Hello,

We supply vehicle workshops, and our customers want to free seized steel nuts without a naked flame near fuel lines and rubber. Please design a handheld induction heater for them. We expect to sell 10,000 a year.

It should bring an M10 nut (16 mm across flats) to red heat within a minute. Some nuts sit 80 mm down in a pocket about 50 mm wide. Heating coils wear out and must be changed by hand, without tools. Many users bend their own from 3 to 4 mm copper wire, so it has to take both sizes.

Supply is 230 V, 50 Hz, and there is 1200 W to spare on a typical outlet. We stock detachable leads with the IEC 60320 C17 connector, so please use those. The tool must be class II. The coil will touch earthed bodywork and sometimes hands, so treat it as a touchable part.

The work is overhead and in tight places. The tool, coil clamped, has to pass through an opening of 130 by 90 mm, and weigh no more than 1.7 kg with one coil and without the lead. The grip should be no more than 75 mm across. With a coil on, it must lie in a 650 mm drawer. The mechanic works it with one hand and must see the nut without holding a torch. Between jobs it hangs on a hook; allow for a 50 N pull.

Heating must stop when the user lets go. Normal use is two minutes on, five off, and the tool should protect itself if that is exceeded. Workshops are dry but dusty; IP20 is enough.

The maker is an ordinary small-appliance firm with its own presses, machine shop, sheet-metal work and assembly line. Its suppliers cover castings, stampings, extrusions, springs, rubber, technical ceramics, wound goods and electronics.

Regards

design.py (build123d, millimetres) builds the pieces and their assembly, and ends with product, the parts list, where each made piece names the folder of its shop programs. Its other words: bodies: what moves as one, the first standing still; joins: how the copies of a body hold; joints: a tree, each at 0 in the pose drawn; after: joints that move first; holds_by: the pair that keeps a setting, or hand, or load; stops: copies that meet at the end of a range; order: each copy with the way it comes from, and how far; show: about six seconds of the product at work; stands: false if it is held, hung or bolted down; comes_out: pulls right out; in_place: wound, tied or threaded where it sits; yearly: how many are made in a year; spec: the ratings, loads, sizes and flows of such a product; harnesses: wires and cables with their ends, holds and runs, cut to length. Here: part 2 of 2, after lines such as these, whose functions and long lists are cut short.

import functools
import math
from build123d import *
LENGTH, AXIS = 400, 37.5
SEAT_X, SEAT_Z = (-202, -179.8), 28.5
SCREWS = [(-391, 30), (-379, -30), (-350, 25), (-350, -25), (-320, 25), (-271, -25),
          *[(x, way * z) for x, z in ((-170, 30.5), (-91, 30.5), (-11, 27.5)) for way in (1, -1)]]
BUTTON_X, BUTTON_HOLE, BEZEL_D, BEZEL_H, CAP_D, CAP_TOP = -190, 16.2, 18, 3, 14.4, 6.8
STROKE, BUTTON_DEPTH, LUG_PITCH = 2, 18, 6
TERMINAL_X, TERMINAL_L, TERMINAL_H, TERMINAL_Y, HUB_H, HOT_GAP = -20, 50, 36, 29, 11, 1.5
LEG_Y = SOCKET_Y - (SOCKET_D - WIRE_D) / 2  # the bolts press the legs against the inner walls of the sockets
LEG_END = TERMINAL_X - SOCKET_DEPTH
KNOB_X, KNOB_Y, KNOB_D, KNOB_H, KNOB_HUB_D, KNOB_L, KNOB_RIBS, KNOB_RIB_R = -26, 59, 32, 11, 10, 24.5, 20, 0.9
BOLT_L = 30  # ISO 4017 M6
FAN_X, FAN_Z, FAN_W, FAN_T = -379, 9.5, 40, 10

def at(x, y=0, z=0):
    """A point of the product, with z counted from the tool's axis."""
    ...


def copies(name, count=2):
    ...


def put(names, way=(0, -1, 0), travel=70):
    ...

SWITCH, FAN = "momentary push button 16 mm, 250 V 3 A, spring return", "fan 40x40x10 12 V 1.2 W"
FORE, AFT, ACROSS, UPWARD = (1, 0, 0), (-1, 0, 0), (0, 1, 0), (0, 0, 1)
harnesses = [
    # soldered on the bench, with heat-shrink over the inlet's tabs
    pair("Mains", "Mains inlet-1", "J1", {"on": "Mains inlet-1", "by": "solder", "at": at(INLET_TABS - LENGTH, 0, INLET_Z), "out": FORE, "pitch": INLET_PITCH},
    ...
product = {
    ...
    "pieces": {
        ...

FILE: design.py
        "Board screw": {"bought": "TAPPING 2.9x9.5"},
        "Tab screw": {"bought": "ISO7045 M3x10"},
        "Sink screw": {"bought": "ISO7045 M3x8"},
        "Cutout screw": {"bought": "ISO7045 M3x6"},
        "Carrier screw": {"bought": "ISO7045 M3x8"},
        "Lug screw": {"bought": "ISO7045 M5x12"},
        "Lug washer": {"bought": "conical spring washer M5, NF E 25-511 Z", "material": "spring steel", "finish": "zinc steel", "grams": 0.5},
        "Clamp bolt": {"bought": f"ISO4017 M6x{BOLT_L}"},
        "LED": {"bought": "LED 5", "finish": "clear"},
        "Transistor": {"bought": "power MOSFET TO-247 600 V 50 A, 40 milliohm, 110 nC, fast body diode", "finish": "black plastic", "grams": 6},
        "Rectifier": {"bought": "bridge rectifier GBU8K 800 V 8 A", "finish": "black plastic", "grams": 4},
        "Thermal cutout": {"bought": "bimetal thermostat TO-220, opens at 85 C, 0.5 A", "finish": "black plastic", "grams": 2},
        "Winding cutout": {"bought": "bimetal thermal protector, plastic case and insulating sleeve, opens at 110 C, 250 V 2 A", "finish": "white plastic", "grams": 1},
        "Terminal cutout": {"bought": "bimetal thermal protector, plastic case and insulating sleeve, opens at 100 C, 250 V 2 A", "finish": "white plastic", "grams": 1},
        "Core foam": {"bought": "self-adhesive silicone foam tape, 2 thick", "material": "silicone foam", "finish": "grey rubber", "grams": 1.5},
        "Insulating pad": {"bought": "insulating thermal pad TO-247", "material": "silicone", "finish": "grey rubber", "grams": 0.3},
        "Switch": {"bought": SWITCH, "finish": "black plastic", "grams": 6},
        "Switch nut": {"bought": SWITCH, "finish": "zinc steel", "grams": 2},
        "Button": {"bought": SWITCH, "finish": "#c8372f plastic", "grams": 1},
        "Fan": {"bought": FAN, "finish": "black plastic", "grams": 10},
        "Fan rotor": {"bought": FAN, "finish": "black plastic", "grams": 5},
        "Mains inlet": {"bought": "mains inlet IEC 60320 C18, class II, 250 V 10 A", "finish": "black plastic", "grams": 9},
    },
    "bodies": {"tool": [], "near knob": ["Knob-1", "Clamp bolt-1"], "far knob": ["Knob-2", "Clamp bolt-2"],
               "coil": ["Work coil-1", "Coil sleeving-1"], "button": ["Button-1"], "rotor": ["Fan rotor-1"]},
    "joins": [*[[f"Knob-{k}", f"Clamp bolt-{k}", "overmould"] for k in (1, 2)],
              ["Bush-1", "Screw shell-1", "glue"], ["Bush-2", "Boss shell-1", "glue"],  # silicone, in their cradles
              ["Warning label-1", "Screw shell-1", "glue"],
              *[[name, terminal, "glue"] for name in ("Insulator-1", "Terminal cutout-1") for terminal in copies("Terminal")],
              ["LED-1", "Lens-1", "glue"], ["Core-1", "Core-2", "glue"], ["Bobbin-1", "Core-1", "glue"],
              ["Primary winding-1", "Bobbin-1", "glue"], ["Barrier-1", "Primary winding-1", "glue"], ["Secondary winding-1", "Barrier-1", "glue"],  # varnish
              ["Winding cutout-1", "Secondary winding-1", "glue"], *[[name, "Core-1", "glue"] for name in copies("Core foam")],
              *[[part, "Main board-1", "solder"] for part in ("Rectifier-1", "Thermal cutout-1", *copies("Transistor"))]],
    "joints": [
        *[{"name": name, "type": "screw", "on": "tool", "moves": name, "at": at(KNOB_X, way * TERMINAL_Y), "axis": (0, way, 0), "pitch": 1,
           "range": [0, 3600], "comes_out": True} for name, way in (("near knob", -1), ("far knob", 1))],  # 2 turns further in with no coil
        {"name": "coil", "type": "slide", "on": "tool", "moves": "coil", "at": at(TERMINAL_X, LEG_Y), "axis": (1, 0, 0), "range": [0, 10 - LEG_END],
         "after": {"near knob": 360, "far knob": 360}, "comes_out": True, "holds_by": ["Clamp bolt-1", "Work coil-1"]},  # both bolts hold it
        {"name": "button", "type": "slide", "on": "tool", "moves": "button", "at": at(BUTTON_X, 0, SEAT_Z), "axis": (0, 0, -1), "range": [0, STROKE]},
        {"name": "fan", "type": "hinge", "on": "tool", "moves": "rotor", "at": at(FAN_X, 0, FAN_Z), "axis": (-1, 0, 0)}],
    "stops": [{"joint": "near knob", "at": 0, "between": ["Clamp bolt-1", "Work coil-1"]},
              {"joint": "far knob", "at": 0, "between": ["Clamp bolt-2", "Work coil-1"]},
              {"joint": "coil", "at": 0, "between": ["Work coil-1", "Terminal-1"]},
              {"joint": "button", "at": STROKE, "between": ["Button-1", "Switch-1"]}],
    "harnesses": harnesses,
    "order": [
        {"group": "transformer", "steps": [
            {"put": ["Bobbin-1"]}, *[{"put": [name], "in_place": "wound"} for name in ("Primary winding-1", "Barrier-1", "Secondary winding-1")],
            put(["Core-1"], (-1, 0, 0)), put(["Core-2"], (1, 0, 0)), put(["Winding cutout-1"], (0, 0, 1)), put(["Core foam-1"]), put(["Core foam-2"], (0, 1, 0))]},
        {"group": "inverter", "steps": [
            {"put": ["Heat sink-1"]}, put(copies("Insulating pad"), (0, 0, 1)), put(["Rectifier-1", "Thermal cutout-1", *copies("Transistor")], (0, 0, 1)),
            put([*copies("Tab screw", 3), "Cutout screw-1"], (0, 0, 1)), put(["Main board-1"], (0, 1, 0)), put(copies("Sink screw"), (0, 1, 0)),
            put(["Mains inlet-1"], AFT)]},
        {"group": "head", "steps": [
            {"put": ["Terminal-2"]}, put(["Insulator-1", "Terminal cutout-1"]), put(["Terminal-1"]),
            put(["Carrier-1"], FORE), put(["Carrier screw-1", "Carrier screw-2"], FORE), put(["Carrier-2"], AFT), put(["Carrier screw-3", "Carrier screw-4"], AFT),
            put(["@transformer"], AFT), *[put([f"{name}-{k}", f"{name}-{k + 2}"], (0, 0, up)) for k, up in ((1, -1), (2, 1)) for name in ("Lug washer", "Lug screw")]]},
        {"group": "switch", "steps": [{"put": ["Switch plate-1"]}, put(["Switch-1", "Button-1"], UPWARD), put(["Switch nut-1"], (0, 0, -1))]},
        {"group": "lamp", "steps": [{"put": ["Lens-1"]}, put(["LED-1"], (-1, 0, 0))]},
        {"group": "coil", "steps": [{"put": ["Work coil-1"]}, {"put": ["Coil sleeving-1"], "in_place": "threaded"}]},
        *[{"group": f"knob {k}", "steps": [{"put": [f"Clamp bolt-{k}"]}, put([f"Knob-{k}"], (0, way, 0))]} for k, way in ((1, -1), (2, 1))],  # done in the mould
        # the loop bends: its other eye is hooked in while the cover still lies open beside the boss shell
        {"put": ["Boss shell-1"]}, {"put": ["Hanging loop-1"], "in_place": "threaded"}, put(["Fan-1", "Fan rotor-1"]), put(["@inverter"]), put(copies("Board screw")),
        put(["Bush-2"], AFT, 25), put(["@head"]), put(["@lamp"]), put(["@switch"]),
        {"group": "cover", "steps": [{"put": ["Screw shell-1"]}, put(["Bush-1"], AFT, 25)]},
        put(["@cover"]), put(copies("Shell screw", len(SCREWS))), put(["Warning label-1"]),
        put(["@coil"], (1, 0, 0)), put(["@knob 1"]), put(["@knob 2"], (0, 1, 0))],
    "show": [{"move": {"near knob": 540, "far knob": 540}, "seconds": 0.8}, {"move": {"coil": 10 - LEG_END}, "seconds": 0.9},
             {"move": {"coil": 0}, "seconds": 0.9}, {"move": {"near knob": 0, "far knob": 0}, "seconds": 0.8},
             {"move": {"button": STROKE}, "seconds": 0.3}, {"light": True, "move": {"fan": 3600}, "seconds": 2, "steady": True},  # the fan runs whenever the tool is plugged in
             {"light": False, "move": {"button": 0}, "seconds": 0.3}],
    "stands": False,  # held in the hand, and hung by its loop
    "spec": {"volts": 230, "watts": 1000, "ip": 20, "size": [None, 2 * KNOB_Y, 2 * AXIS], "grams": 1700,
             "mates": [["Mains inlet-1", "IEC 60320 C18"], ["Terminal-1", "M6"], ["Terminal-2", "M6"], ["Switch plate-1", "16 hole", at(BUTTON_X, 0, SEAT_Z), (0, 0, 1)]],
             "loads": [{"on": "Hanging loop-1", "newtons": 50, "way": AFT}, {"on": "Button-1", "newtons": 8, "way": (0, 0, -1)},
                       *[{"joint": name, "newton_metres": 2.5} for name in ("near knob", "far knob")]]},
}
